**Hand-over after the visit: right hand for research arms**

The customer builds light robot arms and sells them through dealers to robotics labs. The labs want to use people's tools and to turn an object over within the grip, which their two-jaw grippers can't do. They need a dexterous right robot hand with five digits and 22 driven axes. They expect to take 300 a year.

**Size and mass.** At most 240 mm from the wrist face to the longest fingertip. The palm, thumb apart, may be 100 mm wide and 60 mm thick. At most 1.5 kg, since the arm's payload is small. All drives and electronics must be inside the hand, because nothing can ride on the forearm.

**Work**
- 20 N at each fingertip, even with the finger straight
- 150 N grip on an object held against the palm
- 30 kg hanging by a handle from four hooked fingers
- open hand to fist in 0.3 s
- each fingertip reports where and how hard it is touched, on at least 1,000 points

**Connection.** The customer's adapter plate follows ISO 9409-1-40-4-M6: a 25 mm spigot, a 6 mm pin, and four M6 screws on a 40 mm circle that reach 8 mm into the hand. The cables leave through the middle of the plate. The arm supplies 18 to 28 V, nominally 24 V, and gigabit Ethernet. Its emergency stop cuts the supply.

**Surroundings.** Dry labs at room temperature, some dust, people close by.

**Service.** Students break fingers. A dealer must be able to exchange a damaged digit with hand tools and no soldering.

**Cost.** The hand may cost 12,000 euros to make, so that a dealer can offer it at the price of a small car. Processes and suppliers are open.

---

## Where the 22 axes go

Four fingers with four axes each make 16: bend and spread at the knuckle, then a middle and an end joint. The thumb has five. The last axis folds the little finger's side of the palm inward by up to 15°, so that the palm can close round an object.

The middle finger's knuckle stands 99 mm from the wrist. Links of 47, 31.5 and 31 mm and a nail that stands 0.6 mm proud give 209 mm.

## What 20 N at a straight finger costs

The pad is touched 21 mm beyond the end joint, so the levers are 21, 52.5 and 99.5 mm. The head torque is the geared peak divided by the last gear stage, plus 10% for that mesh. The knuckle's spur pair comes on top: 6 x 0.45 = 2.7 N m leaves 15% for both.

| Axis | Needed, N m | Geared peak, N m | On the gearhead, N m | Head rating, N m |
|---|---|---|---|---|
| Knuckle bend | 1.99 | 2.3 | 0.42 on each of two | 0.45 |
| Middle joint | 1.05 | 1.13 | 0.30 | 0.30 |
| End joint | 0.42 | 0.48 | 0.13 | 0.15 |
| Thumb end | 0.42 | 0.64 | 0.17 | 0.30 |
| Thumb root bend | 2.62 | 3.3 | 1.82 | 1.9 |
| Thumb root spread | 2.52 | 3.3 | 0.61 | 0.7 |
| Palm fold, little finger fully spread | 0.80 | 0.90 | 0.28 | 0.3 |

The hook load is taken as 296 N, or 74 N a finger. At 22 mm from the knuckle it asks 1.63 N m.

## Choices that the lack of room settles

| Choice | Taken | Weighed against | Why that loses |
|---|---|---|---|
| Knuckle drive | two motors share both axes | one motor for each axis | 2.3 / 3 = 0.77 N m on one head; a 16 mm head bears 0.7, and a 22 mm head is wider than the 20.5 mm knuckle pitch |
| Knuckle motors | one above the other, 18 mm wide | side by side, 26 mm | 4 x 26 = 104 mm, over the limit |
| Outer joints | motor in the link before the joint | motors in the palm, with tendons | knuckle motors already take 18 of each 20.5 mm; tendons need re-tensioning by the dealer |
| Motor drivers | beside each motor | all in the palm | two finger motors with seven pins each put 14 wires over a knuckle, not four |
| Touch | camera behind a clear pad | electrode grid | 40 x 25 points need 65 lines in every fingertip |

## The knuckle, built five times

Two 13 mm gearmotors each turn a pinion shaft through equal spur gears. Each pinion drives a ring gear, three to one. Each ring gear sits on a mitre gear, and both mitre gears mesh with one that is keyed to the first phalanx. When the two mitre gears turn together they bend the finger; when they turn against each other they spread it.

The gearheads have hollow outputs and drive shafts with bearings of their own, so they give torque only. The shafts run in steel-backed PTFE bushes. Ball bearings with a 3 mm bore that fit here would dent under tooth forces of 140 N and more.

## Middle and end joints

The wheel may be only as large as the soft hoods round the joint allow: 14.0 mm in a 14.5 mm room. The 12 mm head needs a ratio of at least 1.13 x 1.1 / 0.30 = 4.1, so the bevels have 10 and 42 teeth. The slim pinion runs between a bush in the bulkhead and a bronze nose block on the joint's own pin.

With 72:1 in the gearhead the whole ratio is 302. The 680°/s that closes a middle joint in 0.15 s then asks 680 / 6 x 302 = 34,000 rpm of the motor.

## Thumb root and palm fold

An 18 mm motor with a 22 mm head lies across the heel of the palm and bends the thumb's root through 12 and 24 teeth. A 16 mm motor in the thumb's housing walks along a toothed sector on the root block, 10 to 60 teeth.

The fold motor has 115:1 in its gearhead. With 100:1 it would give 0.78 N m, and the little finger, straight and fully spread with the palm folded, would press only 19.5 N.

The folding shaft is 7 mm thick with a 3 mm bore for the little finger's wires. With 74 N acting 77 mm before its bearing, it sees 5.7 N m / 32.5 mm³ = 175 N/mm². It has no step where it is bent. Doubled at the press fit's edge, that is 350; hardened 420 yields above 1,000.

## Materials and processes at 300 hands a year

The cost aim decides two things here. A hand has 77 gears besides the fold sector, 23,100 a year, so they are moulded with their teeth and only their fits are ground. The 15 shapes of hard cover would each need a mould for few parts, so they are printed.

| Pieces | Material | Process |
|---|---|---|
| Palm frame, thumb and fold brackets | aluminium 7075-T6 | milled; palm frame painted |
| Thumb and fold frames | stainless 420 | milled |
| Motor plates | stainless 303 | milled |
| Heat block under the converter | aluminium 6063-T6 | sawn |
| Yokes, crosses, root block, phalanx frames, drive shafts | stainless 420 | metal injection moulded; fits reamed or ground |
| Gears and pinion shafts | 16MnCr5 | metal injection moulded, case-hardened |
| Fold sector | 16MnCr5 | milled, hobbed, case-hardened |
| Fold shaft | stainless 420 | turned, hardened, ground |
| Nose blocks | phosphor bronze | sawn from drawn bar, reamed |
| Hard covers | PA12 | laser-sintered, painted |
| Joint hoods | TPU | injection moulded |
| Fingertip window and pad | PC, silicone | laser-cut; moulded onto it |
| Boards | FR4 | etched, reflowed |

Wrist flange and deck are one piece, so no joint lies in the way of loads or heat into the arm. Gearmotors, bushes, pins, magnets, cameras and screws are bought. The 22 motors weigh 429 g, a third of the hand.

## Four wires along each digit

A power board on the wrist flange makes 12 V at up to 10 A. The main board above it has a fused socket for each digit. Power and a data pair run from board to board along the digit, with a smaller fuse wherever the wires get thinner.

## Building it, and changing a finger

1. Stack the boards on the flange.
2. Set the thumb 8 mm forward, plug it in, slide it home and screw it on. Its motor head then covers the two sockets.
3. Screw on three fingers, then the fold unit with the little finger.
4. Plug in the remaining leads, close the covers, and sweep every joint to calibrate it.

With the hand off the arm and its covers off, a straight index, middle or ring finger lifts out on two M2.5 screws and one plug. The little finger is exchanged with its fold unit. The thumb comes off with its bracket, but only after those three fingers, since they stand in the way of its 8 mm slide.

## Check against the brief

| Target | Verdict |
|---|---|
| 22 axes, all drives and electronics inside | met: 16 + 5 + 1 |
| 240 mm long; palm 100 x 60 mm | met: 209 mm; 90.5 x 50 mm |
| 1.5 kg | met as drawn: 1.3 kg, without brakes |
| 20 N at each fingertip | for seconds, if the supplier confirms the middle joint's head: 1.05 x 1.1 / 4.2 = 0.28 of 0.30 N m; about 8 N lasting; missed with all five digits straight at once, since a finger then draws 2.5 A of the 10 A |
| 150 N grip | met for seconds with unspread fingers: 37.5 N each, up to 2.3 / 37.5 = 61 mm from the knuckle; lasting only to 0.85 / 37.5 = 23 mm |
| 30 kg on hooked fingers | held for seconds within 31 mm of the knuckles; missed as a lasting load: 4 x 0.85 / 0.022 = 155 N, about 16 kg |
| Fist in 0.3 s | to be tested; the slowest axis takes 120 / 680 = 0.18 s without load |
| 1,000 touch points | met in number: 40 x 30 = 1,200; force reading to be tested |
| Adapter plate, supply, Ethernet | plate met: 25 mm seat, 6 mm pin hole, four M6 threads 8 deep on 40 mm; Ethernet to be tested; full 10 A missed at 18 V: 120 / 18 = 6.7 A plus losses, but the input is laid out for 5.5 A and must grow |
| Digit exchanged without soldering | met; for the thumb, three fingers must come off first |
| Dry, dusty lab | to be tested: joint gaps are shielded, not sealed |
| People close by | missed until the brakes are in; pinching and skin heat have to be worked out |
| People's tools, turning an object in the grip | to be tested; the model only shows a quarter turn of a 50 mm cube |
| 12,000 euros | not costed; served by five equal knuckles, moulded gears and printed covers |

What must change before release:
- A grip that outlasts the supply is missed: the model has no brakes yet, so the grip relaxes when the supply is cut, and up to 30 kg can fall on someone. The motors of all five digits need brakes that close without current, hold the 30 kg for as long as it hangs and can be freed by hand if someone is caught; their torque, heat and room have to be worked out, and they cost money, part of the 0.2 kg left and length, but a middle link more than 1,130 / 20 - 52.5 = 4 mm longer would lose the 20 N.

To ask the customer: must all five straight digits press 20 N at once, and for how long? The fingers alone take 4 x 2.5 = 10 A; thumb and palm fold then need a larger converter.

Weak spots that stay open:
- The middle joint's gearhead has no margin at its peak, so the current limit must hold. Head ratings need the supplier's confirmation, or stronger heads, and the fine teeth need a life test.
- All drives at lasting torque take about 48 W, but skin and flange shed about 35 W. The controller must lower the currents, or the flange must shed more.
- Play in the knuckle's ring and mitre gears, and in the thumb root's bevels, lies beyond the angle sensors. At a knuckle, 0.06 mm at 9 mm radius and 0.06 mm at 5.6 mm add up to 1.7 mm at the fingertip. Closer gears must cut it if objects slip in turning.
- The controller must keep links apart. The thumb has its whole spread only near the middle of its root bend, and a straight finger can't spread fully toward a longer neighbour.
- The root bend motor's leads are bent more tightly than is usual; their maker must allow it or move their exit.

design.py (build123d, millimetres) builds the pieces and their assembly, and ends with product, the parts list, where each made piece names the folder of its shop programs. Its other words: bodies: what moves as one, the first standing still; joins: how the copies of a body hold; joints: a tree, each at 0 in the pose drawn; stops: copies that meet at the end of a range; loops: pins that close a linkage; couples: gears, screws, belts and cables; order: each copy with the way it comes from, and how far; show: about six seconds of the product at work; stands: false if it is held, hung or bolted down; mounted: what a wall, door or bench holds; part_of: the larger machine; yearly: how many are made in a year; spec: the ratings, loads, sizes and flows of such a product; drives: what moves each axis; tools: tool points with their payload; harnesses: wires and cables with their ends, holds and runs, cut to length; tolerances: datums, sizes and fits that matter, by piece. Part 1 of 4:

FILE: design.py
"""Right dexterous hand with 22 driven axes: five digits, all drives and boards inside the hand."""

import math
from bisect import bisect
from collections import defaultdict
from functools import cache
from itertools import accumulate
from typing import NamedTuple

from build123d import *


# Every link has X toward the fingertip, Y toward the little finger and Z out of the palm.
# The hand's own origin is the middle of the wrist face.
X, Y, Z = Vector(1, 0, 0), Vector(0, 1, 0), Vector(0, 0, 1)
CUT, KEEP = Mode.SUBTRACT, Mode.INTERSECT
SIDES = (1, -1)
FAR = 60

# ---------------------------------------------------------------- Axes
WRIST_HEIGHT, WRIST_PITCH = 49.3, 20
KNUCKLES = {"index": (96, -30.5, 1), "middle": (99, -10, 0), "ring": (93, 10.5, 1.5), "little": (87, 32, 2.5)}
PALM_FINGERS = ("index", "middle", "ring")
FIRST_LENGTH, MIDDLE_LENGTH, THUMB_LENGTH, TIP_LENGTH = 47, 31.5, 39, 31
THUMB_ROOT, ROOT_OFFSET = Vector(22.5, -26, 10), 5
THUMB_SPLAY, THUMB_TWIST, THUMB_DROOP = 65, 60, 10
THUMB_KNUCKLE = Vector(66, 0, 2)
FOLD_AXIS = Vector(0, 26, 10.5)
TOUCH_POINT, TIP_PAYLOAD = Vector(21, 0, 6.3), 2
GRIP_POINT, GRIP_FORCE = Vector(64, -8, 17.6), 150
HOOK_POINT, HOOK_LOAD = Vector(22, 0, 3.5), 296

# Lowest and highest angle from the flat hand, lasting and peak N m after the losses of gears and bushes, and degrees a second without load
# The peaks are geared for 20 N at each straight fingertip
# The ranges are the controller's, which also keeps a finger off its neighbours and the thumb's housing off the palm
BACK_STOP = -3  # a middle or end joint that is pushed straight rests on its stop
AXES = {
    "bend": (-10, 90, 0.85, 2.3, 920),
    "spread": (-20, 20, 0.85, 2.3, 920),
    "middle joint": (BACK_STOP, 100, 0.42, 1.13, 680),
    "end joint": (BACK_STOP, 80, 0.25, 0.48, 860),
    "thumb root bend": (-10, 110, 1.2, 3.3, 680),
    "thumb root spread": (-20, 20, 1.2, 3.3, 680),
    "thumb bend": (-30, 80, 0.85, 2.3, 920),
    "thumb end joint": (BACK_STOP, 100, 0.25, 0.64, 680),
    "palm fold": (0, 15, 0.52, 0.9, 260),
}
GRASP = {
    "index": (34, -7, 69, 20),
    "middle": (58, -7.5, 32, 28),
    "ring": (51, -7.5, 37, 35),
    "little": (68, -11.5, 48, 36),
    "thumb": (-7, 15, 15),
}
ROOT_BEND, ROOT_SPREAD, FOLD = 64, 3.5, 4.5

# ---------------------------------------------------------------- Skin
# Rows of the digits: x, y from and to, z from and to, fullness of the palm side and of the back (2 is an ellipse)
FIRST_ROWS = [(9.5, -8.8, 8.8, -9.8, 10.3, 3, 3.4), (12.5, -8.8, 8.8, -9.9, 10.5, 3, 3.4), (20, -9.5, 9.5, -10.3, 10.6, 2.8, 3.4),
              (28, -9.5, 9.5, -10.3, 10.4, 2.8, 3.6), (40, -9.2, 9.2, -10.1, 9.3, 3, 4), (47, -9.1, 9.1, -9.3, 8.6, 3, 4)]
THUMB_ROWS = [(9.5, -10, 10, -10.4, 11, 2.8, 3), (16, -10.2, 10.2, -10.4, 11.2, 2.8, 3.2), (26, -10, 10, -10.4, 11.8, 2.8, 3.6),
              (39, -9.3, 9.3, -9.6, 11.2, 3, 4)]
MIDDLE_ROWS = [(-3, -8.9, 8.9, -9.3, 8.6, 3, 4), (8, -9.1, 9.1, -9.4, 9, 3, 3.8), (16, -9.1, 9.1, -9.4, 9.2, 2.9, 3.7),
               (24, -9.1, 9.1, -9.4, 8.8, 2.9, 3.7), (32, -9.1, 9.1, -9.3, 8, 3, 3.7)]
TIP_ROWS = [(-3, -8.9, 8.9, -9.3, 8, 2.8, 4), (8, -8.9, 8.9, -9.1, 8.4, 2.6, 3.4), (14, -8.8, 8.8, -8.8, 8.2, 2.4, 3),
            (21, -8.3, 8.3, -8.4, 6.4, 2.3, 2.8), (26, -7, 7, -8, 3.6, 2.2, 2.7), (29, -5, 5, -7.6, 0.6, 2.1, 2.5),
            (30.5, -2.8, 2.8, -6.6, -1.8, 2, 2.2), (TIP_LENGTH, -0.8, 0.8, -4.9, -3.5, 2, 2)]
# The thumb's housing, back from its knuckle; the last number leans its palm side away from the index finger
HOUSING_ROWS = [(-66.8, -2, 8, -17.5, -8, 2.2, 2.2, 0), (-64.5, -7, 13, -21, 1, 2.2, 2.3, 1), (-59, -11, 19, -24, 9.5, 2.1, 2.5, 4),
                (-50, -13, 23.4, -25, 14.8, 2, 2.7, 6), (-38, -13.5, 23.4, -24.5, 16, 2, 2.7, 7), (-24, -13.5, 23.3, -23, 16, 2.7, 2.8, 1),
                (-13, -13, 16, -20.7, 13.2, 4.2, 3.7, 0), (-4, -12.3, 12.8, -18.3, 12.2, 4, 3.6, 0), (6, -11.8, 11.8, -15, 11, 3.6, 3.4, 0)]
# Rows of the palm: x, y from and to, z from and to, corner radii (back and palm side at the thumb's edge, then at the other edge)
WRIST_WIDTH, WRIST_THICK, WRIST_RADIUS, FLANGE_THICK = 66, 50, 24, 8
PALM_ROWS = [(8, -33, 33, -25, 25, 24, 24, 24, 24), (22, -35, 40, -24.2, 22.4, 19, 18, 19, 19), (36, -38, 45.5, -23, 19.6, 14, 14, 15, 14),
             (50, -41.5, 47.5, -22, 18.2, 10, 14, 12, 12), (64, -42.6, 47.5, -21.2, 17.6, 9, 13, 12, 11), (78, -43, 46, -20.6, 16.4, 8, 8, 12, 9),
             (92, -42.8, 44.4, -18.6, 13.6, 8, 6, 11, 7), (106, -42.4, 43.8, -14, 11, 8, 6, 10, 6)]
FINGER_WALL, PALM_WALL, SEAM = 0.9, 1.2, 0.3
DISC_R, DISC_IN, DISC_OUT = 6.8, 8.1, 9.2
HOOD_IN, HOOD_OUT, HOOD_HALF, HOOD_FOOT = 7.25, 8.05, 3.6, (-4.6, -2.6)
MITRE, HOOD_BACK = 40, -97  # where a link's cover starts round its joint, on the palm side and on the back
KNUCKLE_EDGE = [(-11.6, 30), (-11.6, 8), (-9, 5.6), (1.5, 5.2), (4.2, 3.3), (5.4, 0), (4.4, -3.4), (2, -9), (-2.5, -19), (-8, -32)]
HOUSING_EDGE = [(-80, -22), (-62.5, -15.5), (-60.2, -12.7), (-59.5, -8), (-55, 5), (-51.5, 20), (-80, 20)]
HOUSING_MOUTH = [(-11.6, 30), (-11.6, 9.2), (-6, 9.1), (0, 7.4), *KNUCKLE_EDGE[4:7], (2, -7.5), (-1.5, -10.8), (-10, -24)]
HOUSING_CHEEK = [(4.6, 10.8), (7.6, 9.2), (8.2, 9.8), (6.6, 11.1), (4.6, 11.75)]  # radius from the knuckle's axis, and side
MOUTH_SKEW = 15  # the mouth's back lip falls away on the outer side
HOUSING_SPLIT, COVER_SPLIT_Z, COVER_SPLIT_TILT = 0.5, -1, 20
FOLD_SEAM_X, FOLD_SEAM_Y, FOLD_GAP_X, FOLD_GAP_Y, FOLD_LIP = 32.5, 20.8, 0.7, 1.5, 0.8
THUMB_WINDOW = [(9.4, -15.5), (34.5, -14), (34.5, -21.5), (43.5, -25), (49.3, -30), (60, -FAR), (9.4, -FAR)]
THUMB_WINDOW_FLOOR = -14.4
RIM_STEPS = [((-2, WRIST_THICK / 2), 0, 7), ((WRIST_WIDTH / 2, -1), -90, 3.4)]  # place on the rim, turn, width
RIM_STEP_LENGTH, RIM_STEP_DEPTH = 5.5, 0.8
GUARD_PLAN, GUARD_UNDERSIDE, GUARD_CROWN = [(5.4, 0.8), (8.1, 6.4), (9.2, 6.4)], 9.4, 11
# Each arch of the gear hood straddles a ring gear: radius from the knuckle's axis and side, round its outside and its room
ARCH = [(6.3, 4.6), (6.95, 4.6), (10.15, 5.6), (10.15, 6.5), (9.25, 9), (6.3, 9)]
ARCH_ROOM = [(0, 5.35), (6.95, 5.35), (9.35, 6.05), (9.35, 6.6), (8.8, 8.25), (0, 8.25)]
ARCH_END, ROOF = 55, (-6, 3.85, 4.65)  # the angle at which the arches end; front, underside and top of the roof over the pinions
DRUM, DRUM_ARC, DRUM_FOOT = (5.75, 6.55, 4.35), (40, 200), (3.4, 2)  # the cross hood: radii and half width, angles, half width and height of its foot
# The hood on the back of a finger's knuckle: from, to, half width, height of its edges and crown; and its neck, seen from the side
KNUCKLE_HOOD, HOOD_NECK = (2.2, 8.6, 7.4, -10.9, -12.5), [(8, -12), (8.6, -12), (12.5, -9.6), (9.6, -9.2), (8.6, -11), (8, -11)]
PAD = Pos(11, 0, 1.2) * Rot(0, 18, 0)  # the face that carries the fingertip's pad
SCOOP_AT, SCOOP_RADII = (31, -17, 29), (25, 30, 12)
NAIL = (24, 31.6, 9, -8, -6.9)  # from, to, width, back, underside
CUBE, CUBE_GROOVE = 50, 1.6
CUBE_AT = Pos(-99.1, 25.6, WRIST_HEIGHT + 28) * Rot(9, -13.5, 2)

# ---------------------------------------------------------------- Gears, bearings and screws
PRESSURE_ANGLE, BEVEL_ANGLE = 20, 25  # of spurs and mitres, and of the reducing bevels
SPUR_BACKLASH, BEVEL_BACKLASH = 0.08, 0.06
MITRE_MODULE, MITRE_TEETH = 0.7, 16
SPUR_MODULE, SPUR_TEETH, SPUR_WIDTH, SECTOR_TEETH = 0.4, 16, 2.8, 56
FLAT = 0.13  # depth of a shaft's flat by its diameter
BOND, RUNNING, BORE_PLAY, KEY_PLAY = 0.03, 0.04, 0.05, 0.1  # play of bonded and of running seats, of moulded bores and of moulded keys
PIN_GRIP = 0.01  # the hole for an m6 pin is so much under size; one that it slips into is so much over
PIN_BAND = (-0.003, 0.003)  # as ground in the hardened pieces
GROUND_PLAY, END_PLAY, LEAD_IN, TUBE_GRIP = 0.02, 0.05, 0.2, 0.1
PIVOT = 3  # the journals and pin holes of all finger joints
JOINT_PIN = PIVOT + PIN_GRIP  # no bore is ground under 3, so these pins carry the grip, 0.009 to 0.021
PITCH = {1.2: 0.25, 1.6: 0.35, 2: 0.4, 2.5: 0.45, 3: 0.5, 6: 1}
CLEARANCE = {1.2: 1.3, 1.6: 1.8, 2: 2.2, 2.2: 2.4, 2.5: 2.7, 3: 3.4}
SUNK_HEAD, HEAD_RIM = {1.2: 2.6, 1.6: 3.6, 2: 4.48, 2.5: 5.6, 3: 6.72}, {1.2: 2.3, 1.6: 3}  # a head's cone at its top, and its rim where that is blunt


class Bush(NamedTuple):
    d: float
    outside: float
    length: float
    flange: float = 0
    thick: float = 0
    play: float = 0.05  # on the nominal shaft, once the bush is pressed in
    grip: float = 0.03


# Steel-backed bushes lined with PTFE bear 250 N/mm2 at rest and 140 moving; the peak tooth forces ask 115 at most
PIVOT_BUSH, TAIL_BUSH, HUB_BUSH = Bush(PIVOT, 4, 2, 6.5, 0.5), Bush(2, 3, 2.5), Bush(6, 7, 1.5)
GEAR_BUSH, DRIVE_BUSH, OUTRIGGER_BUSH = Bush(PIVOT, 4, 3.5), Bush(PIVOT, 4.5, 1.5), Bush(2, 3.5, 2.5)
ROOT_BUSH, FOLD_BUSH = Bush(5, 6, 5, 10, 0.5, RUNNING, 0.06), Bush(7, 8, 6, 12, 0.5, RUNNING, 0.06)
TRUNNION_BUSH = Bush(5, 8, 8, 10, 1, GROUND_PLAY, 0)


class Bevel(NamedTuple):
    module: float
    pinion: int
    wheel: int
    toe: float  # where the pinion's teeth start and end, from the apex
    heel: float
    shift: float = 0.1  # in modules: the pinion's teeth are so much higher and thicker, its wheel's so much less
    stout: float = 0.15

    @property
    def ratio(self):
        return self.wheel / self.pinion

    @property
    def half_pitch(self):
        return 180 / self.pinion


# Moulded to shape, case-hardened and greased; a joint's wheel is as large as its hoods allow
JOINT_BEVEL, RING_BEVEL = Bevel(0.33, 10, 42, 3.9, 7.2, 0.4, 0.2), Bevel(0.5, 12, 36, 6.8, 9.3)
BEND_BEVEL, SPREAD_BEVEL = Bevel(0.75, 12, 24, 6.4, 9.45), Bevel(0.45, 10, 60, 10.3, 13.95, 0.4, 0.2)
CORE_STEP, CORE_GAP = 0.05, 0.07  # a slim pinion's teeth stand on a core so much higher than its nose, which the wheel's tips clear


class Nose(NamedTuple):
    """A pinion's front journal, and the block that rests it on the wheel's own shaft."""
    d: float
    shaft: float
    eye: float
    half: float

    @property
    def core(self):
        return self.d + 2 * CORE_STEP


JOINT_NOSE, ROOT_NOSE, NOSE_GAP = Nose(2, JOINT_PIN, 2.25, 1.8), Nose(3, ROOT_BUSH.d, 3.75, 2.4), 0.15


class Motor(NamedTuple):
    d: float
    length: float
    shaft: float
    shaft_length: float
    pilot: float
    screw: float
    screw_circle: float
    tap: float = 4.2
    shank: float = PIVOT  # what a hollow output takes
    head: tuple = ()  # diameter and length of a gearhead that is wider than its motor


BEND_MOTOR = Motor(18, 30, 4, 4.8, 7, 2, 13, head=(22, 15))
# The other motors have a hollow output, which turns the flatted shank of a shaft that has its own two bearings
SPREAD_MOTOR = Motor(16, 28, 6, 5, 7, 2, 12.5, shank=4)
KNUCKLE_MOTOR = Motor(13, 25, 4.4, 3.8, DRIVE_BUSH.outside, 1.6, 9)
FOLD_MOTOR = Motor(12, 20, 4.4, 3.8, DRIVE_BUSH.outside, 1.2, 9.8, 3.2)  # its screws' heads pass beside the pinion
FIRST_MOTOR, THUMB_MOTOR, MIDDLE_MOTOR = (Motor(d, length, 4.4, 3.8, PIVOT_BUSH.outside + KEY_PLAY, 1.2, 9, 2.3) for d, length in ((12, 24.5), (12, 16.5), (10, 16.5)))
HEAD_RATINGS = {10: 0.15, 12: 0.3, 13: 0.45, 16: 0.7, 22: 1.9}  # intermittent N m of a steel planetary gearhead, by its diameter
MOTOR_BED = 0.08  # between each flat of a finger motor and its rail, filled with heat-conducting epoxy
MOTOR_PINS, PIN_PITCH, PIN_D, PIN_HOLE = 7, 1, 0.4, 0.5

# ---------------------------------------------------------------- Knuckle, from the crossing of its axes
LAYSHAFT_Y, MOTOR_Y = 3.7, 2.5
MOTOR_Z = math.sqrt((SPUR_MODULE * SPUR_TEETH) ** 2 - (LAYSHAFT_Y - MOTOR_Y) ** 2)
SIDE_GEAR_IN, SIDE_GEAR_BACK, SIDE_GEAR_OUT = 4.35, 6.7, 8
DOG_D, DOG_LENGTH, DOG_CIRCLE = 1.6, 1.1, 8
YOKE_IN, YOKE_OUT, FLANGE_ROOM = 8.15, 10.15, PIVOT_BUSH.flange / 2 + 0.15
EYE_IN = SIDE_GEAR_OUT + END_PLAY + PIVOT_BUSH.thick
YOKE_EYE, YOKE_FRONT, YOKE_BACK, YOKE_TOP, YOKE_FOOT, FOOT_HALF = 5.2, -11.5, -17.4, 10.8, -14.5, 7.2
GEAR_ROOM_X, GEAR_ROOM_D, SPUR_X = -14.1, 7.8, -14.3
BUTTRESS, LIP, LIP_HEIGHT = (-0.9, 1.7, -8.2, -6.1), 1.3, 0.8  # sides, bottom and top of the knuckle's stop; the lips beside the yoke's foot
PLATE_THICK, PLATE_TOP = 2.6, 12.8
PLATE_BACK = YOKE_BACK - PLATE_THICK
PLATE_CORNERS = [(9.3, 9.5), (6, PLATE_TOP), (-1, PLATE_TOP), (-7, 9.9), (-YOKE_OUT, 5.5)]
PLATE_SCREW, PLATE_DOWEL, FOOT_SCREW = (-5.4, 7.6), (-8, 4.1), (-14.4, 4)
CROSS_D, CROSS_HALF, CROSS_HUB, CROSS_SHOULDER = 7, 3.1, 5.2, SIDE_GEAR_IN - RUNNING
RING_FACE, RING_BACK, RING_CROWN = SIDE_GEAR_BACK - LAYSHAFT_Y, SIDE_GEAR_OUT - LAYSHAFT_Y, 2.85
SHAFT_MAGNET = (PIVOT, 4, 1.5)
PINION_SHOULDER, PINION_TAIL, PINION_SHAFT_END = -YOKE_FRONT - SHAFT_MAGNET[2] - END_PLAY, -YOKE_BACK - 0.2, -YOKE_BACK + 2.3
LUG_BACK, LUG_PALM = (-8.7, -6.7, 3), (CROSS_HALF + PIVOT_BUSH.thick + END_PLAY, 5.75, 2.5)  # from, to, half width
LUG_SHANK, LUG_BLEND = 1.9, 1.5  # half width of the palm lug between the arches of the hood; radius at the lugs' roots
GUARD_SCREW_X, GUARD_SCREW_Z = 7.25, 7
RAIL_THICK, RAIL_EDGE, RAIL_NECK, END_WALL = 3.5, 1.5, -23.5, (-51.6, -48.6)
RAIL_BOTTOM, FOLD_RAIL_BOTTOM = YOKE_FOOT - RAIL_THICK, YOKE_FOOT - 6
SHELL_SCREWS, SHELL_SEAT = [(-40, -3.2), (-20.5, -3.6), (-20.5, 4)], 2.7

# ---------------------------------------------------------------- Middle and end joints, from their axis
CHEEK_IN, CHEEK_OUT, CHEEK_EYE, RAIL_HALF = 5.85, 7.85, 4.2, 3.5
EAR_OUT, WHEEL_EAR, PLAIN_EAR = CHEEK_IN - END_PLAY, 4.4, 3.85
WHEEL_FACE, WHEEL_BACK, WHEEL_FLAT = 2.9, 5.4, 4.3
MOTOR_FRONT, MOTOR_BLOCK, BULKHEAD = -9.5, -20.5, -8.35
STOP_FACE, STOP_EDGES, STOP_WING = 5.15, (-2.8, -2), (6.5, 7.4)  # the next link's face, where the cheek meets it, and the tip's wing that has it
FIRST_WALL, MIDDLE_WALL, TIP_WALL = (11.9, 12.9), (4.4, 5.35), (8.4, 10)
WALL_SWEEP = 10.6  # the first wall is hollowed to this radius round the gear hood, and thickens toward both lugs
PEG_D, PEG_HOLE, COVER_SCREW_SEAT = 1.8, 2, 1.8
MAGNET = (PIVOT, 7, 1)
TIP_FLOOR, TIP_SCREW = (-6.9, -6.1), Vector(7.7, 7.3, -5.1)
TIP_PRONG = (18.5, 4.4, 5.6, -5.9, -3.5)  # end, inner and outer side, bottom and top of the prongs that carry the shell
WINDOW = (0.8, 15, 5.4, 1)  # from, to, radius, thickness
CAMERA_X, CAMERA_SIZE, CAMERA_HEIGHT = 16.8, 3.2, 2.6


class Link(NamedTuple):
    length: float
    motor: Motor
    board: float  # how far the driver board lies behind the motor's axis
    pegs: tuple
    screw: tuple  # x and z of the screw that joins the covers, and the side of its head
    swing: float
    belly: float  # height of the next link's palm side

    @property
    def crease(self):
        """The angle of the sloping face that the next link folds against."""
        return self.swing + MITRE + 2


FIRST = Link(FIRST_LENGTH, FIRST_MOTOR, 6.2, (16, 33.5), (22.5, 7.7, -1), 100, 9.6)
THUMB = Link(THUMB_LENGTH, THUMB_MOTOR, 6.2, (15.5, 25.5), (19, 8, 1), 100, 8.8)
MIDDLE = Link(MIDDLE_LENGTH, MIDDLE_MOTOR, 5.5, (9.5, 18), (17, 6.6, -1), 80, 8.8)

# ---------------------------------------------------------------- Thumb root, from the middle of its block
BLOCK_HALF, BLOCK_CHEEK, BLOCK_BASE, BLOCK_TOP, FORK_BACK = 7, 8, 5, 10.5, -3.2
TONGUE_HALF, TONGUE_EYE, TONGUE_ARM = 4.5, 5.7, 4
FORK_HALF = TONGUE_HALF + ROOT_BUSH.thick + KEY_PLAY
SHOULDER_D, KEY_D, ROOT_WHEEL_FACE, BEND_APEX, SPREAD_APEX, BEND_TILT = 6.2, 10, 3.6, 13.5, -12.5, 20
POSTS, POST_THICK, POST_EYE, BEND_WALL, BEND_WALL_HALF, BEND_SCREW_ANGLE = (-9.5, 20), 3, 5.9, (9.8, 12.3), 8.6, 60
BRACKET_LEG, BRACKET_SCREWS = (2, 6, 13), [(-8.5, 9.5), (-1.5, 9.5)]
ROOT_WIRE, GROMMET = (-7.9, -4.1), (2.1, 3, 3)  # x and offset of the wires' hole, and the sleeve that grips them in it
BEND_FRAME = Rot(-BEND_TILT, 0, 0)
THUMB_UNIT = Pos(THUMB_KNUCKLE) * Rot(-THUMB_TWIST, 0, 0)

# ---------------------------------------------------------------- Palm and wrist
DECK, DECK_BOTTOM, SPINE_BOTTOM, KEEL_BOTTOM = -14.5, -18, -19.5, -21.5
DECK_SCREWS = [(21, 0, KEEL_BOTTOM), (58, -30, SPINE_BOTTOM), (58, 7.5, SPINE_BOTTOM)]
NECK_R, NECK_SIDES = 4.2, (-24.8, 24.2)  # the blends between deck and flange, and their centres
BACK_SCREW_Z = {21: -24.1, 58: -21.3}
COVER_SCREWS, COVER_SEAT, EDGE_SCREW = [(-5, 20.6), (5, 20.6)], 4, Vector(62, -40.7, 7.5)
FOLD_BRACKET, FOLD_HALF, FOLD_WALL, FOLD_SCREWS = (18.4, 31.85), 7.2, 2.4, [(21.5, -4.4), (27.5, -4.4), (27.5, 4.2)]
FOLD_CENTRES = SPUR_MODULE * (SPUR_TEETH + SECTOR_TEETH) / 2
SECTOR_THICK, SECTOR_SCREW, SECTOR_EYE, FOLD_HUB = 3, 7.8, 6.4, 10
FOLD_WALL_EDGE, FOLD_RIB = [(RAIL_EDGE, FOLD_RAIL_BOTTOM), (RAIL_EDGE, YOKE_FOOT), (7.5, -10), (7.5, 6)], (1.4, -11, 2.2)  # the rib's inner corner and height
FOLD_BORE, FOLD_HEAD, FOLD_GRIP = 3, (10, 1), 0.02
OUTRIGGER, OUTRIGGER_EYE, OUTRIGGER_GAP = (35.45, 38.05), 2.6, 4.5  # the arm that bears the fold pinion's far end: from and to, radius, room for the gear
# The wrist face has the pilot, pin hole and threads of ISO 9409-1-40-4-M6, for an adapter plate whose screws go 8 deep at most
BOLT_CIRCLE, PILOT_D, PILOT_DEPTH, INDEX_PIN, PLUG_WINDOW = 40, 25, 3, 6, 21

# ---------------------------------------------------------------- Boards
SMALL_BOARD, STACK_BOARD, SPACER = 0.8, 1, 4.5
STACK_OUTLINE = [(-10, -14), (16.4, -14), (16.4, 3.2), (18.5, 5.3), (18.5, 18), (-10, 18)]
STACK_SCREWS = [(-7.7, 15.7), (13.9, 2), (-7.7, -11.7)]
THERMAL_PAD, PAD_THICK, HEAT_BLOCK = (-0.7, 2.9, 9.6, 16.8), 0.5, 3.3
BUS, SENSOR_BUS = ["+12V", "GND", "RS485_A", "RS485_B"], ["+3V3", "GND", "SCL", "SDA"]


class Stacker(NamedTuple):
    at: tuple
    columns: int
    rows: int
    pitch: float
    hole: float
    nets: list

    @property
    def grid(self):
        return [((i - (self.columns - 1) / 2) * self.pitch, (k - (self.rows - 1) / 2) * self.pitch) for k in range(self.rows) for i in range(self.columns)]


SIGNAL_STACKER = Stacker((14.9, -8.45), 1, 8, 1.27, 0.65, [f"ETH_{pair}_{end}" for pair in "ABCD" for end in "PN"])
POWER_STACKER = Stacker((8.8, 1.7), 2, 4, 2, 0.8, ["GND", "+12V"] * 4)  # 2.5 A a pin at the rail's peak, 1 A lasting
STACKERS = {"Stacking header": SIGNAL_STACKER, "Power header": POWER_STACKER}


class Branch(NamedTuple):
    ref: str
    at: tuple
    link: str  # the digit whose RS-485 pair it uses
    amps: float  # with all its motors at their rated power
    fuse: float
    gauge: int


BRANCHES = {
    "thumb": Branch("J1", (-2.2, 14.4), "thumb", 2.35, 2.5, 24),
    "index": Branch("J2", (3.8, 14.4), "index", 1.8, 2, 26),
    "middle": Branch("J3", (9.8, 14.4), "middle", 1.8, 2, 26),
    "ring": Branch("J4", (15.5, 7.9), "ring", 1.8, 2, 26),
    "little": Branch("J5", (15.8, 14.4), "little", 1.8, 2, 26),
    "Root bend motor": Branch("J6", (-0.7, 8.3), "thumb", 1.25, 2, 30),  # on two contacts and two wires each way
    "Fold motor": Branch("J8", (8.1, 8.3), "little", 0.25, 0.75, 30),
}
# Amps, fuse and gauge of the supply over a knuckle, and over the joints beyond it
KNUCKLE_FEED, JOINT_FEED, SIGNAL_GAUGE, CRIMP_GAUGE = (0.8, 1, 30), (0.3, 0.5, 32), 32, 30
PAD_PITCH, WIRE_HOLE, WIRE_GRID = 0.8, 0.65, [(-0.6, -0.6), (0.6, -0.6), (0.6, 0.6), (-0.6, 0.6)]
KNUCKLE_BOARD = [(-14.2, -8.5), (8.1, -8.5), (11, -5.8), (11, 8), (1, 8), (-3.6, 4.2), (-14.2, 4.2)]
KNUCKLE_BOARD_X = PLATE_BACK - KNUCKLE_MOTOR.length
# Wire holes, and whether the wires leave toward the finger or the wrist
KNUCKLE_PADS = {"J1": ((7.6, -5.8), -1), "J2": ((-12.4, 2.6), 1), "J3": ((-12.4, -6.7), -1), "J4": ((-1.4, 3.6), 1)}
SENSOR_SOCKET = (2.5, -6.4)
JOINT_BOARD = [(-24.7, -6), (-4.6, -6), (-4.6, -0.9), (1.3, -0.9), (1.3, 1.6), (-8.2, 1.6), (-8.2, 5.4), (-22.6, 5.4), (-22.6, -1.4), (-24.7, -1.4)]
JOINT_PINS, SENSOR_AT, GAUGE_PADS, GAUGE = (-20.8, -2.5), (0, 0.2), (-9.6, -5.1), (-22.5, -14.5)
# A joint board's inlet has one pin more, left empty, so that the feeding plug can't enter the outlet behind the fuse
BUS_PINS, INLET_PINS = len(BUS), len(BUS) + 1
BUS_PLUGS = {BUS_PINS: "Bus plug", INLET_PINS: "Inlet plug"}
JOINT_SOCKETS = {"J1": ((-20.5, 1.7), -1, INLET_PINS), "J2": ((-10.3, 1.7), 1, BUS_PINS)}  # place, which way along the link it opens, and pins
# Hirose DF52: from a socket's place to its mouth, and its pitch; length, width beside the pins and height of the plug outside it
SOCKET_MOUTH, SOCKET_PITCH, PLUG = 1.51, 0.8, (1, 2.5, 1.6)
ANGLE_BOARD, ANGLE_SENSOR, ANGLE_PADS = [(-7.8, -10), (-1.7, -10), (-1.7, -5.2), (6.4, -5.2), (6.4, -2.4), (-7.8, -2.4)], (4.2, -3.3), (-5.4, -8.4)
TIP_BOARD, TIP_SOCKET, TIP_SHELF = (10.2, 22, 4.2), ((12.4, 0), -1, BUS_PINS), 12.6

# ---------------------------------------------------------------- Free lengths of the wires
WIRE_EYE, EYE_SLEEVE = Vector(3.6, -1.3, -9.85), (1.7, 2.2, 3)  # a sleeve grips the wires in an eye on the back of each knuckle
JOINT_WIRES, SENSOR_WIRES = {"middle joint": 26.5, "end joint": 27}, 45
FINGER_WIRES, THUMB_WIRES = (65, 24.5, 12), (64, 17, 9)  # up to the eye, on to the first board, and the height of the slack loop
ROOT_WIRES, RELIEF = (35, 54, 27), 3  # to the thumb's bracket, on to its knuckle and its spread motor, and from a solder joint to its hold
# From the main board: pads on the knuckle board, free length, and the way through the palm
PALM_WIRES = {
    "index": ("J4", 59, [(35, 1, 14), (44, -5, 12), (48.6, -13.5, 1.5), (44.5, -22, -3), (45, -26, -1)]),
    "middle": ("J1", 46, [(35, 6, 15.5), (42, -4, 15.3), (47, -13, 11.8)]),
    "ring": ("J1", 24, [(37, 11, 9.5)]),
    "little": ("J1", 61, [(31.5, 19, 16.5), (27, 22, 17.6), (17, 20.5, 16), (11.5, 22, 13), (15, 26, 10.5), (28, 26, 10.5)]),
}
# Where a servo's leads leave it and which way, free length, and the way through the palm
SERVO_LEADS = {
    "Root bend motor": ((0, 0, BEND_MOTOR.length), Z, 40, [(27.5, 0.8, 9.5), (29, 5, 8), (26.5, 9, 3), (25.5, 12, 0), (27, 15, -3), (32, 18, -5)]),
    "Fold motor": ((5.2, -3, FOLD_MOTOR.length - 2), Vector(5.2, -3, -5), 32, [(27, 10, 6), (23.5, 13, 2), (21.5, 15.6, -0.8), (18.5, 17.6, 0), (14, 19, 2)]),
}


# ---------------------------------------------------------------- Features
def block(x0, x1, y0, y1, z0, z1, mode=Mode.ADD, at=Location()):
    add(at * Solid.make_box(abs(x1 - x0), abs(y1 - y0), abs(z1 - z0), Plane((min(x0, x1), min(y0, y1), min(z0, z1)))), mode=mode)


def boss(d, start, way, length, mode=Mode.ADD):
    add(Solid.make_cylinder(d / 2, length, Plane(Vector(start), z_dir=way)), mode=mode)


def bore(d, start, way, depth, lead=0.0):
    """A round hole, with a lead-in or countersink of that width at its mouth."""
    boss(d, start, way, depth, CUT)
    if lead:
        add(Solid.make_cone(d / 2 + lead, d / 2, lead, Plane(Vector(start), z_dir=way)), mode=CUT)


class Hole(NamedTuple):
    at: Vector
    along: Vector
    d: float
    depth: float
    fit: str = "drill"  # or ream, tap, blind tap, seat
    sink: float = 0  # diameter of the countersink
    recess: float = 0  # how deep the countersink lies


def sunk(at, along, thread, depth, recess=0.0):
    """The hole for a countersunk screw."""
    return Hole(Vector(at), along, CLEARANCE[thread], depth, sink=round(SUNK_HEAD[thread] + 0.03, 1), recess=recess)


def drill(holes):
    for hole in holes:
        bore(hole.d, hole.at, hole.along, hole.depth)
        if hole.fit == "blind tap":
            bore(hole.d - PITCH[hole.d], hole.at, hole.along, hole.depth + 2 * PITCH[hole.d])
        if hole.recess:
            bore(hole.sink, hole.at, hole.along, hole.recess)
        if hole.sink:
            bore(hole.d, hole.at + hole.along * hole.recess, hole.along, 0.1, (hole.sink - hole.d) / 2)


def outline(points, radius=0.0):
    with BuildSketch() as sketch:
        Polygon(*points, align=None)
        if radius:
            fillet(sketch.vertices(), radius)
    return sketch.sketch


def mirrored(half):
    return outline(half + [(-u, v) for u, v in half[::-1]])


def along_x(sketch, x0, x1, mode=Mode.ADD, at=Location()):
    """Extrudes a sketch drawn in y and z."""
    extrude(at * (Plane.YZ.offset(x0) * sketch), x1 - x0, dir=way_of(at, X), mode=mode)


def along_y(sketch, y0, y1, mode=Mode.ADD, at=Location()):
    """Extrudes a sketch drawn in x and z."""
    extrude(at * (Plane.XZ.offset(-y0) * sketch), y1 - y0, dir=way_of(at, Y), mode=mode)


def along_z(sketch, z0, z1, mode=Mode.ADD, at=Location()):
    extrude(at * (Plane.XY.offset(z0) * sketch), z1 - z0, dir=way_of(at, Z), mode=mode)


def turned(points, mode=Mode.ADD):
    """Revolves a profile of radii and heights about Z."""
    revolve(Plane.XZ * outline(points), Axis.Z, mode=mode)


def round_y(points, mode=Mode.ADD):
    """Revolves a profile of radii and sides about Y."""
    revolve(outline(points), Axis.Y, mode=mode)


def polar(radius, angle):
    return radius * math.cos(math.radians(angle)), radius * math.sin(math.radians(angle))


def arc_band(inner, outer, start, end):
    with BuildSketch() as sketch:
        Circle(outer)
        if inner:
            Circle(inner, mode=CUT)
        Polygon((0, 0), *[polar(2 * outer, start + (end - start) * k / 4) for k in range(5)], align=None, mode=KEEP)
    return sketch.sketch


def lug(radius, length, half=None):
    """A round end about the origin, on an arm of that length and half width along the sketch's first axis."""
    with BuildSketch() as sketch:
        Circle(radius)
        with Locations((length / 2, 0)):
            Rectangle(abs(length), 2 * (half or radius))
    return sketch.sketch


def point_of(frame, *point):
    return (frame * Pos(Vector(*point))).position


def way_of(frame, way):
    return point_of(frame, way) - frame.position


def on(origin, z_dir, x_dir=None):
    """The place of a piece whose own Z points that way."""
    return Plane(Vector(origin), x_dir=x_dir, z_dir=z_dir).location


# ---------------------------------------------------------------- Lofted bodies
def oval(x, y0, y1, z0, z1, above, below, lean=0.0):
    y, z, halves = (y0 + y1) / 2, (z0 + z1) / 2, []
    for high, power in ((z1 - z, above), (z0 - z, below)):
        turns = [k * math.pi / 400 for k in range(401)]
        fine = [Vector(x, y + (y1 - y) * math.copysign(abs(math.cos(t)) ** (2 / power), math.cos(t)),
                       z + high * round(math.sin(t), 9) ** (2 / power)) for t in turns]
        fine = [point - Y * lean * (max(point.Z - z, 0) / high) ** 2 for point in fine]
        run = [0, *accumulate((b - a).length for a, b in zip(fine, fine[1:]))]
        spots = [(bisect(run, run[-1] * k / 12) - 1, run[-1] * k / 12) for k in range(1, 12)]
        points = [fine[0], *(fine[i] + (fine[i + 1] - fine[i]) * ((s - run[i]) / (run[i + 1] - run[i])) for i, s in spots), fine[-1]]
        ends = [Z * math.copysign(run[-1] / 12, way * high) for way in SIDES]
        halves.append(Edge.make_spline(points, ends, parameters=list(range(13)), scale=False))
    return Wire(halves)


def even(rows, count):
    """Rows at even steps, on curves that pass through the given ones and never overshoot them."""
    steps = [math.hypot(b[0] - a[0], max(abs(v - u) for u, v in zip(a[1:5], b[1:5]))) for a, b in zip(rows, rows[1:])]
    rates = [[(v - u) / h for u, v in zip(a, b)] for a, b, h in zip(rows, rows[1:], steps)]
    slopes = [rates[0], *([2 * p * q / (p + q) if p * q > 0 else 0 for p, q in zip(a, b)] for a, b in zip(rates, rates[1:])), rates[-1]]
    for i in range(count):
        s, k = i * sum(steps) / (count - 1), 0
        while k < len(steps) - 1 and s > steps[k]:
            s, k = s - steps[k], k + 1
        t, h = s / steps[k], steps[k]
        yield [(1 + 2 * t) * (1 - t) ** 2 * a + t * (1 - t) ** 2 * h * p + t * t * (3 - 2 * t) * b + t * t * (t - 1) * h * q
               for a, b, p, q in zip(rows[k], rows[k + 1], slopes[k], slopes[k + 1])]


def skin(rows):
    return Solid.make_loft([oval(*row) for row in even(rows, 2 * len(rows))])


def within(rows, wall, start=-1.0, end=1.0):
    """The rows of the room inside a wall; start and end shift its first and last row."""
    inner = []
    for k, row in enumerate(rows):
        a, b = rows[max(k - 1, 0)], rows[min(k + 1, len(rows) - 1)]
        sizes = [row[i] + wall * math.hypot(1, (b[i] - a[i]) / (b[0] - a[0])) * (1 if i % 2 else -1) for i in range(1, 5)]
        inner.append((row[0] + start * (k == 0) + end * (k == len(rows) - 1), *sizes, *row[5:]))
    return inner


def palm_section(y0, y1, z0, z1, radii):
    corners = [(y0, z0), (y0, z1), (y1, z0), (y1, z1)]
    with BuildSketch() as sketch:
        with Locations((y0, z0)):
            Rectangle(y1 - y0, z1 - z0, align=Align.MIN)
        for corner, radius in zip(corners, radii):
            fillet(sketch.vertices().sort_by_distance((*corner, 0))[0], radius)
    return sketch.sketch


@cache
def palm_skin(wall=0.0):
    """The palm with the hollow that the thumb swings into; with a wall, the room inside it."""
    rows = within(PALM_ROWS, wall, start=-0.2) if wall else PALM_ROWS
    with BuildPart() as part:
        loft([Plane.YZ.offset(row[0]) * palm_section(*row[1:5], [r - wall for r in row[5:]]) for row in rows])
        with BuildSketch(Plane.XZ.offset(-SCOOP_AT[1])):
            with Locations((SCOOP_AT[0], SCOOP_AT[2])):
                Ellipse(SCOOP_RADII[0] + wall, SCOOP_RADII[2] + wall)
                Rectangle(FAR, FAR, align=(Align.MIN, Align.CENTER), mode=KEEP)
        revolve(axis=Axis(SCOOP_AT, Z), mode=CUT)
    return part.part


def knuckle_gap(edge=KNUCKLE_EDGE):
    """Side view of what a digit sweeps round its knuckle."""
    return outline([*edge, (FAR, edge[-1][1]), (FAR, edge[0][1])])


def joint_gap(link):
    """Side view of what the next link sweeps round the joint at the end of this one."""
    corner = Vector(polar(link.belly / math.sin(math.radians(link.crease - link.swing)), link.crease))
    top = corner + Vector(polar(20, link.swing))
    with BuildSketch() as sketch:
        Polygon((0, 0), polar(20, HOOD_BACK - 8), (20, -20), (20, top.Y), (top.X, top.Y), (corner.X, corner.Y), align=None)
        Circle(DISC_R + SEAM)
    return sketch.sketch


def behind_joint():
    """Side view of what a cover leaves free for the link before it."""
    return outline([(0, 0), polar(25, MITRE), (-20, 20), (-20, -20), polar(20, HOOD_BACK)])


def nail():
    start, end, width, back, underside = NAIL
    along_z(lug(width / 2, start - end), back, underside, at=Pos(end - width / 2, 0, 0))


def joint_discs():
    for side in SIDES:
        with BuildPart() as disc:
            boss(2 * DISC_R, Y * side * DISC_IN, Y * side, DISC_OUT - DISC_IN)
            fillet(disc.edges().sort_by(Axis((0, 0, 0), Y * side))[-1], 0.6)
        add(disc.part)


# ---------------------------------------------------------------- Gears
FLANK = (-1, -0.8, -0.6, -0.3, 0, 0.4, 0.8, 1.1)  # heights on a flank, in modules


def tooth_gap(flank, module):
    """The gap between a flank and its mirror image, with a fully rounded root; x is radial."""
    other = [(x, -y) for x, y in flank]
    sides = [Edge.make_spline([Vector(point) for point in points]) for points in (flank, other)]
    mouth = Wire.make_polygon([flank[-1], (flank[-1][0] + 0.3 * module, 0), other[-1]], close=False)
    return Wire([sides[0], *mouth.edges(), sides[1], Edge.make_tangent_arc(flank[0], -(sides[0] % 0), other[0])])


def tip_slope(teeth, mate, shift):
    """Radius over height of a bevel gear's tip cone."""
    return math.tan(math.atan2(teeth, mate) + math.atan(2 * (1 + shift) / math.hypot(teeth, mate)))


def bevel_flank(module, teeth, mate, shift, stout):
    """A spherical involute, seen from the apex on the plane that touches the back cone."""
    cone, reach = math.atan2(teeth, mate), module * math.hypot(teeth, mate) / 2
    angle = math.radians(PRESSURE_ANGLE if teeth == mate else BEVEL_ANGLE)
    base = math.asin(math.sin(cone) * math.cos(angle))
    gap = (math.pi / 2 - 2 * shift * math.tan(angle) - stout + BEVEL_BACKLASH / 2 / module) / teeth

    def involute(slant):
        return math.acos(math.cos(slant) / math.cos(base)) / math.sin(base) - math.acos(math.tan(base) / math.tan(slant))

    for height in FLANK:
        slant = cone + math.atan((shift + height) * module / reach)
        turn = gap + involute(max(slant, base)) - involute(cone)
        ray = Vector(*polar(math.sin(slant), math.degrees(turn)), math.cos(slant)).rotate(Axis.Y, -math.degrees(cone))
        yield reach * ray.X / ray.Z, reach * ray.Y / ray.Z


def bevel_teeth(module, teeth, mate, shift, stout=0.0, heel=1.15, toe=0.6, gaps=None, at=Location()):
    """Cuts straight bevel teeth about Z, their apex at the origin and a gap on +X."""
    cone, form = math.atan2(teeth, mate), tooth_gap(list(bevel_flank(module, teeth, mate, shift, stout)), module)
    ends = [Plane((share * module * teeth / 2, 0, share * module * mate / 2), x_dir=(math.cos(cone), 0, -math.sin(cone)), z_dir=(math.sin(cone), 0, math.cos(cone)))
            * form.scale(share, about=(0, 0, 0)) for share in (toe, heel)]
    gap = Solid.make_loft(ends, ruled=True)
    add([at * Rot(0, 0, 360 * k / teeth) * gap for k in gaps or range(teeth)], mode=CUT)


def spur_flank(teeth):
    pitch, angle = SPUR_MODULE * teeth / 2, math.radians(PRESSURE_ANGLE)
    gap = (math.pi / 2 + SPUR_BACKLASH / 2 / SPUR_MODULE) / teeth
    for radius in (pitch + height * SPUR_MODULE for height in FLANK):
        roll = math.acos(min(pitch * math.cos(angle) / radius, 1))
        yield polar(radius, math.degrees(gap + math.tan(roll) - roll - math.tan(angle) + angle))


def spur_teeth(teeth, width, gaps=None):
    gap = Solid.extrude(Face(tooth_gap(list(spur_flank(teeth)), SPUR_MODULE)), Z * width)
    add([Rot(0, 0, 360 * k / teeth) * gap for k in gaps or range(teeth)], mode=CUT)


def flatted(d, play=0.0):
    """Section of a shaft with a flat on +X, or with play its bore."""
    with BuildSketch() as sketch:
        Circle((d + play) / 2)
        with Locations((d * (0.5 - FLAT) + play / 2, 0)):
            Rectangle(d, d, align=(Align.MIN, Align.CENTER), mode=CUT)
    return sketch.sketch


def pinion_head(bevel, hub, end):
    module, teeth, mate, toe, heel, shift, stout = bevel
    slope, top = tip_slope(teeth, mate, shift), module * (teeth / 2 + shift + FLANK[-1])
    turned([(0, toe), (toe * slope, toe), (top, top / slope), (top, heel), (hub / 2, heel), (hub / 2, end), (0, end)])
    bevel_teeth(module, teeth, mate, shift, stout, toe=0.55)


def slim_pinion_head(bevel, nose, hub, end, stock):
    """The nose runs on under the teeth as their core, and a full collar closes their heels."""
    pinion_head(bevel, hub, end)
    boss(nose.core, Z * bevel.toe, Z, bevel.heel - bevel.toe)
    boss(hub, Z * bevel.heel, Z, end - bevel.heel)
    journal(nose.d - GROUND_PLAY, bevel.toe, nose_end(nose), min(stock, CORE_STEP))


def wheel_blank(bevel, face, back):
    slope, toe, rim = tip_slope(bevel.wheel, bevel.pinion, -bevel.shift), bevel.toe + 0.1, bevel.module * (bevel.wheel / 2 + 0.2)
    turned([(0, face), (toe, face), (toe, toe / slope), (rim, rim / slope), (rim, back), (0, back)])


def clear_core(nose):
    """Levels a wheel's tips toward their toe, where they pass the core of a slim pinion."""
    block(-FAR, FAR, -FAR, FAR, 0, nose.core / 2 + CORE_GAP, CUT)


def wheel_teeth(bevel, gaps=None, at=Location()):
    bevel_teeth(bevel.module, bevel.wheel, bevel.pinion, -bevel.shift, -bevel.stout, toe=bevel.toe / bevel.heel - 0.01, gaps=gaps, at=at)


def journal(d, start, end, stock=0.0):
    """A round along Z with a lead-in at its end."""
    r, lead = d / 2 + stock, math.copysign(LEAD_IN + stock, end - start)
    turned([(0, start), (r, start), (r, end - lead), (r - abs(lead), end), (0, end)])


def nose_end(nose):
    return nose.shaft / 2 + 0.1


PINION_SEAT, SHANK_FLAT, SHANK_END = -BULKHEAD - PIVOT_BUSH.thick - END_PLAY, 0.5 - MOTOR_FRONT, FIRST_MOTOR.shaft_length - MOTOR_FRONT - 0.3


@cache
def make_joint_pinion(stock=0.0):
    """Runs in a bearing on each side of its teeth, so that the gearhead only turns it."""
    with BuildPart() as part:
        slim_pinion_head(JOINT_BEVEL, JOINT_NOSE, hub=4.4, end=PINION_SEAT, stock=stock)
        journal(PIVOT, PINION_SEAT, SHANK_END, stock)
        block(PIVOT * (0.5 - FLAT), PIVOT, -PIVOT, PIVOT, SHANK_FLAT, SHANK_END, CUT)
    return part.part


BEND_FACE, SPREAD_FACE, HUB_SHORT = BEND_WALL[1], THUMB_KNUCKLE.X + END_WALL[1], 1.2  # from the apex to the motor, and from there back to the hub
SPREAD_SHANK_END = SPREAD_FACE + SPREAD_MOTOR.shaft_length - 0.3


@cache
def make_root_bend_pinion(stock=0.0):
    with BuildPart() as part:
        pinion_head(BEND_BEVEL, hub=HUB_BUSH.d + 2 * stock, end=BEND_FACE - HUB_SHORT)
        journal(ROOT_NOSE.d - GROUND_PLAY, BEND_BEVEL.toe, nose_end(ROOT_NOSE), stock)
        along_z(flatted(BEND_MOTOR.shaft, BORE_PLAY), BEND_FACE - BEND_MOTOR.shaft_length - 0.2, BEND_FACE, CUT)
    return part.part

@cache
def make_root_spread_pinion(stock=0.0):
    """Too slim for a bore, it has a flatted shank for the gearhead's hollow output."""
    with BuildPart() as part:
        slim_pinion_head(SPREAD_BEVEL, ROOT_NOSE, hub=HUB_BUSH.d + 2 * stock, end=SPREAD_FACE - HUB_SHORT, stock=stock)
        journal(SPREAD_MOTOR.shank, SPREAD_FACE - HUB_SHORT, SPREAD_SHANK_END, stock)
        block(SPREAD_MOTOR.shank * (0.5 - FLAT), FAR, -FAR, FAR, SPREAD_FACE, SPREAD_SHANK_END, CUT)
    return part.part


def nose_holes(nose, bevel):
    reach = bevel.toe - NOSE_GAP
    return [Hole(Z * nose.half, -Z, nose.shaft + GROUND_PLAY, 2 * nose.half, "ream", nose.shaft + 2 * LEAD_IN), Hole(X * reach, -X, nose.d, reach - nose.shaft / 3, "ream")]


def nose_bar(nose, bevel):
    """Middle, width, height and corner radius of the drawn bar that a nose block is sawn from."""
    reach = bevel.toe - NOSE_GAP
    return (reach - nose.eye) / 2, reach + nose.eye, 2 * nose.eye, 0.8 * nose.eye


def nose_block(nose, bevel):
    middle, *section = nose_bar(nose, bevel)
    with BuildPart() as part:
        with BuildSketch():
            with Locations((middle, 0)):
                RectangleRounded(*section)
        extrude(amount=nose.half, both=True)
        drill(nose_holes(nose, bevel))
    return part.part


@cache
def make_nose_block():
    return nose_block(JOINT_NOSE, JOINT_BEVEL)


@cache
def make_root_nose_block():
    return nose_block(ROOT_NOSE, BEND_BEVEL)


@cache
def make_pinion_shaft(stock=0.0):
    """Drives a ring gear; its flat takes a spur gear between the two journals."""
    with BuildPart() as part:
        pinion_head(RING_BEVEL, hub=SHAFT_MAGNET[1], end=PINION_SHOULDER)
        journal(PIVOT, PINION_SHOULDER, PINION_TAIL, stock)
        block(PIVOT * (0.5 - FLAT), PIVOT, -PIVOT, PIVOT, -GEAR_ROOM_X, PINION_TAIL, CUT)
        journal(TAIL_BUSH.d, PINION_TAIL, PINION_SHAFT_END, stock)
    return part.part


DRIVE_SEAT, DRIVE_NOSE, DRIVE_END = PLATE_BACK - SPUR_X, PLATE_BACK - YOKE_FRONT + 0.2, SHANK_END + MOTOR_FRONT  # from the motor's face


@cache
def make_drive_shaft(stock=0.0):
    """Carries a motor's spur gear between two bushes, so that the gearhead only turns it."""
    with BuildPart() as part:
        journal(PIVOT, DRIVE_SEAT, DRIVE_END, stock)
        for start, end in ((DRIVE_SEAT, DRIVE_SEAT + SPUR_WIDTH), (SHANK_FLAT + MOTOR_FRONT, DRIVE_END)):
            block(PIVOT * (0.5 - FLAT), PIVOT, -PIVOT, PIVOT, start, end, CUT)
        journal(TAIL_BUSH.d, DRIVE_SEAT, DRIVE_NOSE, stock)
    return part.part


@cache
def make_spur_gear():
    with BuildPart() as part:
        boss(SPUR_MODULE * (SPUR_TEETH + 2), (0, 0, 0), Z, SPUR_WIDTH)
        spur_teeth(SPUR_TEETH, SPUR_WIDTH)
        along_z(flatted(PIVOT, BOND), 0, SPUR_WIDTH, CUT)
    return part.part


MITRE_SLOPE = tip_slope(MITRE_TEETH, MITRE_TEETH, 0)
MITRE_TOE, MITRE_HEEL = 4.5, 6.05
MITRE_CROWN = [(3.9, SIDE_GEAR_IN), (MITRE_TOE, MITRE_TOE / MITRE_SLOPE), (MITRE_HEEL, MITRE_HEEL / MITRE_SLOPE)]
DOGS = [X * side * DOG_CIRCLE / 2 for side in SIDES]
RING_BORE = GEAR_BUSH.outside + GEAR_BUSH.grip + GROUND_PLAY


@cache
def make_side_gear(stock=0.0):
    """A mitre gear of the differential. The ring gear is bonded flat on its back, centred by its bush and keyed by two straight dogs."""
    with BuildPart() as part:
        turned([(0, SIDE_GEAR_IN), *MITRE_CROWN, (MITRE_HEEL, SIDE_GEAR_BACK), (0, SIDE_GEAR_BACK)])
        for at in DOGS:
            boss(DOG_D, at + Z * SIDE_GEAR_BACK, Z, DOG_LENGTH)
        chamfer(part.edges().group_by(Axis.Z)[-1], LEAD_IN)
        bevel_teeth(MITRE_MODULE, MITRE_TEETH, MITRE_TEETH, 0, heel=1.03, at=Rot(0, 0, 180 / MITRE_TEETH))
        bore(GEAR_BUSH.outside - 2 * stock, Z * SIDE_GEAR_IN, Z, SIDE_GEAR_OUT, LEAD_IN + stock)
    return part.part


def ring_gear_blank(stock=0.0):
    """Its rim follows the back cone, which leaves room for the hood."""
    rim, back = RING_BEVEL.module * (RING_BEVEL.wheel / 2 + 0.2), RING_BACK + stock
    with BuildPart() as part:
        wheel_blank(RING_BEVEL, RING_FACE, back)
        turned([(rim, RING_CROWN), (rim + 1, RING_CROWN), (rim + 1, back), (rim - (back - RING_CROWN) / RING_BEVEL.ratio, back)], CUT)
    return part.part


@cache
def make_ring_gear(stock=0.0):
    with BuildPart() as part:
        add(ring_gear_blank(stock))
        wheel_teeth(RING_BEVEL)
        bore(RING_BORE - 2 * stock, Z * RING_FACE, Z, RING_BACK, LEAD_IN + stock)
        for at in DOGS:
            bore(DOG_D + KEY_PLAY, at + Z * RING_FACE, Z, RING_BACK)
    return part.part


def spread_gear_blank():
    back = -LUG_BACK[1]
    heel = sum(MITRE_CROWN[-1]) - back
    with BuildPart() as part:
        turned([(0, LUG_PALM[0]), (CROSS_HUB / 2, LUG_PALM[0]), (CROSS_HUB / 2, SIDE_GEAR_IN), *MITRE_CROWN, (heel, back), (0, back)])
    return part.part, heel


@cache
def make_spread_gear(stock=0.0):
    """The mitre gear between the side gears; the slot in its back keys it to the first phalanx."""
    blank, heel = spread_gear_blank()
    back, half = -LUG_BACK[1], LUG_BACK[2] + KEY_PLAY / 2
    with BuildPart() as part:
        add(blank)
        bevel_teeth(MITRE_MODULE, MITRE_TEETH, MITRE_TEETH, 0, heel=1.03)
        boss(2 * heel, Z * back, Z, 1.4)
        block(-heel, heel, -half, half, back, back + 2, CUT)
        bore(JOINT_PIN + BOND - 2 * stock, (0, 0, 0), Z, back)
    return part.part


@cache
def make_joint_wheel(stock=0.0):
    """Bevel wheel of a middle or end joint; the pocket in its back keys it to the ear of the moving link."""
    with BuildPart() as part:
        wheel_blank(JOINT_BEVEL, WHEEL_FACE, WHEEL_BACK)
        clear_core(JOINT_NOSE)
        wheel_teeth(JOINT_BEVEL, range(-2, 15))
        along_z(arc_band(0, 10, 132, 331), 0, WHEEL_FACE, CUT)
        along_z(lug(RAIL_HALF + KEY_PLAY / 2, -10), WHEEL_EAR, WHEEL_BACK, CUT)
        block(-10, -WHEEL_FLAT, -10, 10, 0, WHEEL_BACK, CUT)
        bore(JOINT_PIN + BOND - 2 * stock, (0, 0, 0), Z, WHEEL_BACK)
    return part.part


def root_key(play=0.0):
    with BuildSketch() as sketch:
        Circle((KEY_D + play) / 2)
        Rectangle(SHOULDER_D + 0.2 + play, 2 * KEY_D, mode=KEEP)
    return sketch.sketch


@cache
def make_root_wheel():
    back = BEND_APEX - BLOCK_HALF
    with BuildPart() as part:
        wheel_blank(BEND_BEVEL, ROOT_WHEEL_FACE, back)
        wheel_teeth(BEND_BEVEL, range(-8, 5))
        block(-10, -4.5, -10, 10, 0, back, CUT)
        along_z(root_key(KEY_PLAY), 0, back, CUT)
    return part.part


def sector_outline():
    with BuildSketch() as sketch:
        add(lug(SECTOR_EYE, FOLD_CENTRES, 4.8))
        Circle(SPUR_MODULE * (SECTOR_TEETH + 2) / 2, mode=KEEP)
    return sketch.sketch


SECTOR_LEAD = 360 / SECTOR_TEETH  # the sector's middle passes the pinion half way through the fold
SECTOR_HOLES = [Hole(Vector(0, 0, 0), Z, FOLD_HUB + BORE_PLAY, SECTOR_THICK, "ream"), sunk((SECTOR_SCREW, 0, 0), Z, 2, SECTOR_THICK)]


@cache
def make_fold_sector():
    with BuildPart() as part:
        along_z(sector_outline(), 0, SECTOR_THICK)
        spur_teeth(SECTOR_TEETH, SECTOR_THICK, range(-4, 5))
        drill(SECTOR_HOLES)
    return part.part


# ---------------------------------------------------------------- Knuckle
def both(y, z):
    """A place on the knuckle's end face, and its twin half a turn round."""
    return [(y, z), (-y, -z)]


YOKE_THICK = YOKE_FRONT - YOKE_BACK
PLATE_SCREW_RECESS = 2.2
YOKE_SCREW_HOLES = [sunk((YOKE_FRONT, *at), -X, 2, YOKE_THICK, PLATE_SCREW_RECESS) for at in both(*PLATE_SCREW)]
DOWEL_HOLES = [Hole(Vector(YOKE_BACK, *at), X, 2 + PIN_GRIP, 4.6, "ream", 2 + 2 * LEAD_IN) for at in both(*PLATE_DOWEL)]
YOKE_HOLES = [
    Hole(Y * YOKE_OUT, -Y, PIVOT_BUSH.outside, 2 * YOKE_OUT, "ream"),
    *[Hole(Vector(YOKE_FRONT - PIVOT_BUSH.thick, *at), -X, PIVOT_BUSH.outside, 2.1, "ream", PIVOT_BUSH.outside + 2 * LEAD_IN) for at in both(LAYSHAFT_Y, 0)],
    *[Hole(Vector(GEAR_ROOM_X, *at), X, TAIL_BUSH.outside, YOKE_FRONT - GEAR_ROOM_X, "ream", TAIL_BUSH.outside + 2 * LEAD_IN) for at in both(MOTOR_Y, MOTOR_Z)],
    *DOWEL_HOLES,
    *[Hole(Vector(FOOT_SCREW[0], side * FOOT_SCREW[1], YOKE_FOOT), Z, 2.5, 3.2, "blind tap") for side in SIDES],
]


def gear_room():
    with BuildPart() as part:
        for at in both(LAYSHAFT_Y, 0) + both(MOTOR_Y, MOTOR_Z):
            boss(GEAR_ROOM_D, (YOKE_BACK, *at), X, GEAR_ROOM_X - YOKE_BACK)
    return part.part


def yoke_blank(stock=0.0):
    half = [(FOOT_HALF, YOKE_FOOT), (YOKE_OUT, -8), (YOKE_OUT, 5.6), (7.8, YOKE_TOP)]
    with BuildPart() as part:
        # The back lug of a digit that is pushed right back rests on this buttress
        block(YOKE_FRONT, 0, *BUTTRESS)
        block(-LUG_BACK[2], FAR, -FAR, FAR, -FAR, FAR, CUT, Rot(0, -THUMB_DROOP - AXES["thumb bend"][0], 0))
        along_x(mirrored(half), YOKE_BACK, YOKE_FRONT)
        for side in SIDES:
            along_y(lug(YOKE_EYE, YOKE_FRONT), side * YOKE_IN, side * YOKE_OUT)
            bore(2 * FLANGE_ROOM, (YOKE_FRONT, side * LAYSHAFT_Y, 0), -X, PIVOT_BUSH.thick)
        block(YOKE_FRONT - PIVOT_BUSH.thick, YOKE_FRONT, -2, 2, -2, 2, CUT)
        block(-FLANGE_ROOM, FAR, stock - EYE_IN, EYE_IN - stock, -YOKE_EYE - 1, YOKE_EYE + 1, CUT)
        add(gear_room(), mode=CUT)
        drill(YOKE_SCREW_HOLES)
        # The finger's wires pass through the foot
        along_x(lug(1.9, -3), YOKE_BACK, YOKE_FRONT, CUT, Pos(0, 0, YOKE_FOOT + 1.8) * Rot(90, 0, 0))
    return part.part


def drilled(blank, holes):
    with BuildPart() as part:
        add(blank)
        drill(holes)
    return part.part


@cache
def make_knuckle_yoke():
    return drilled(yoke_blank(), YOKE_HOLES)
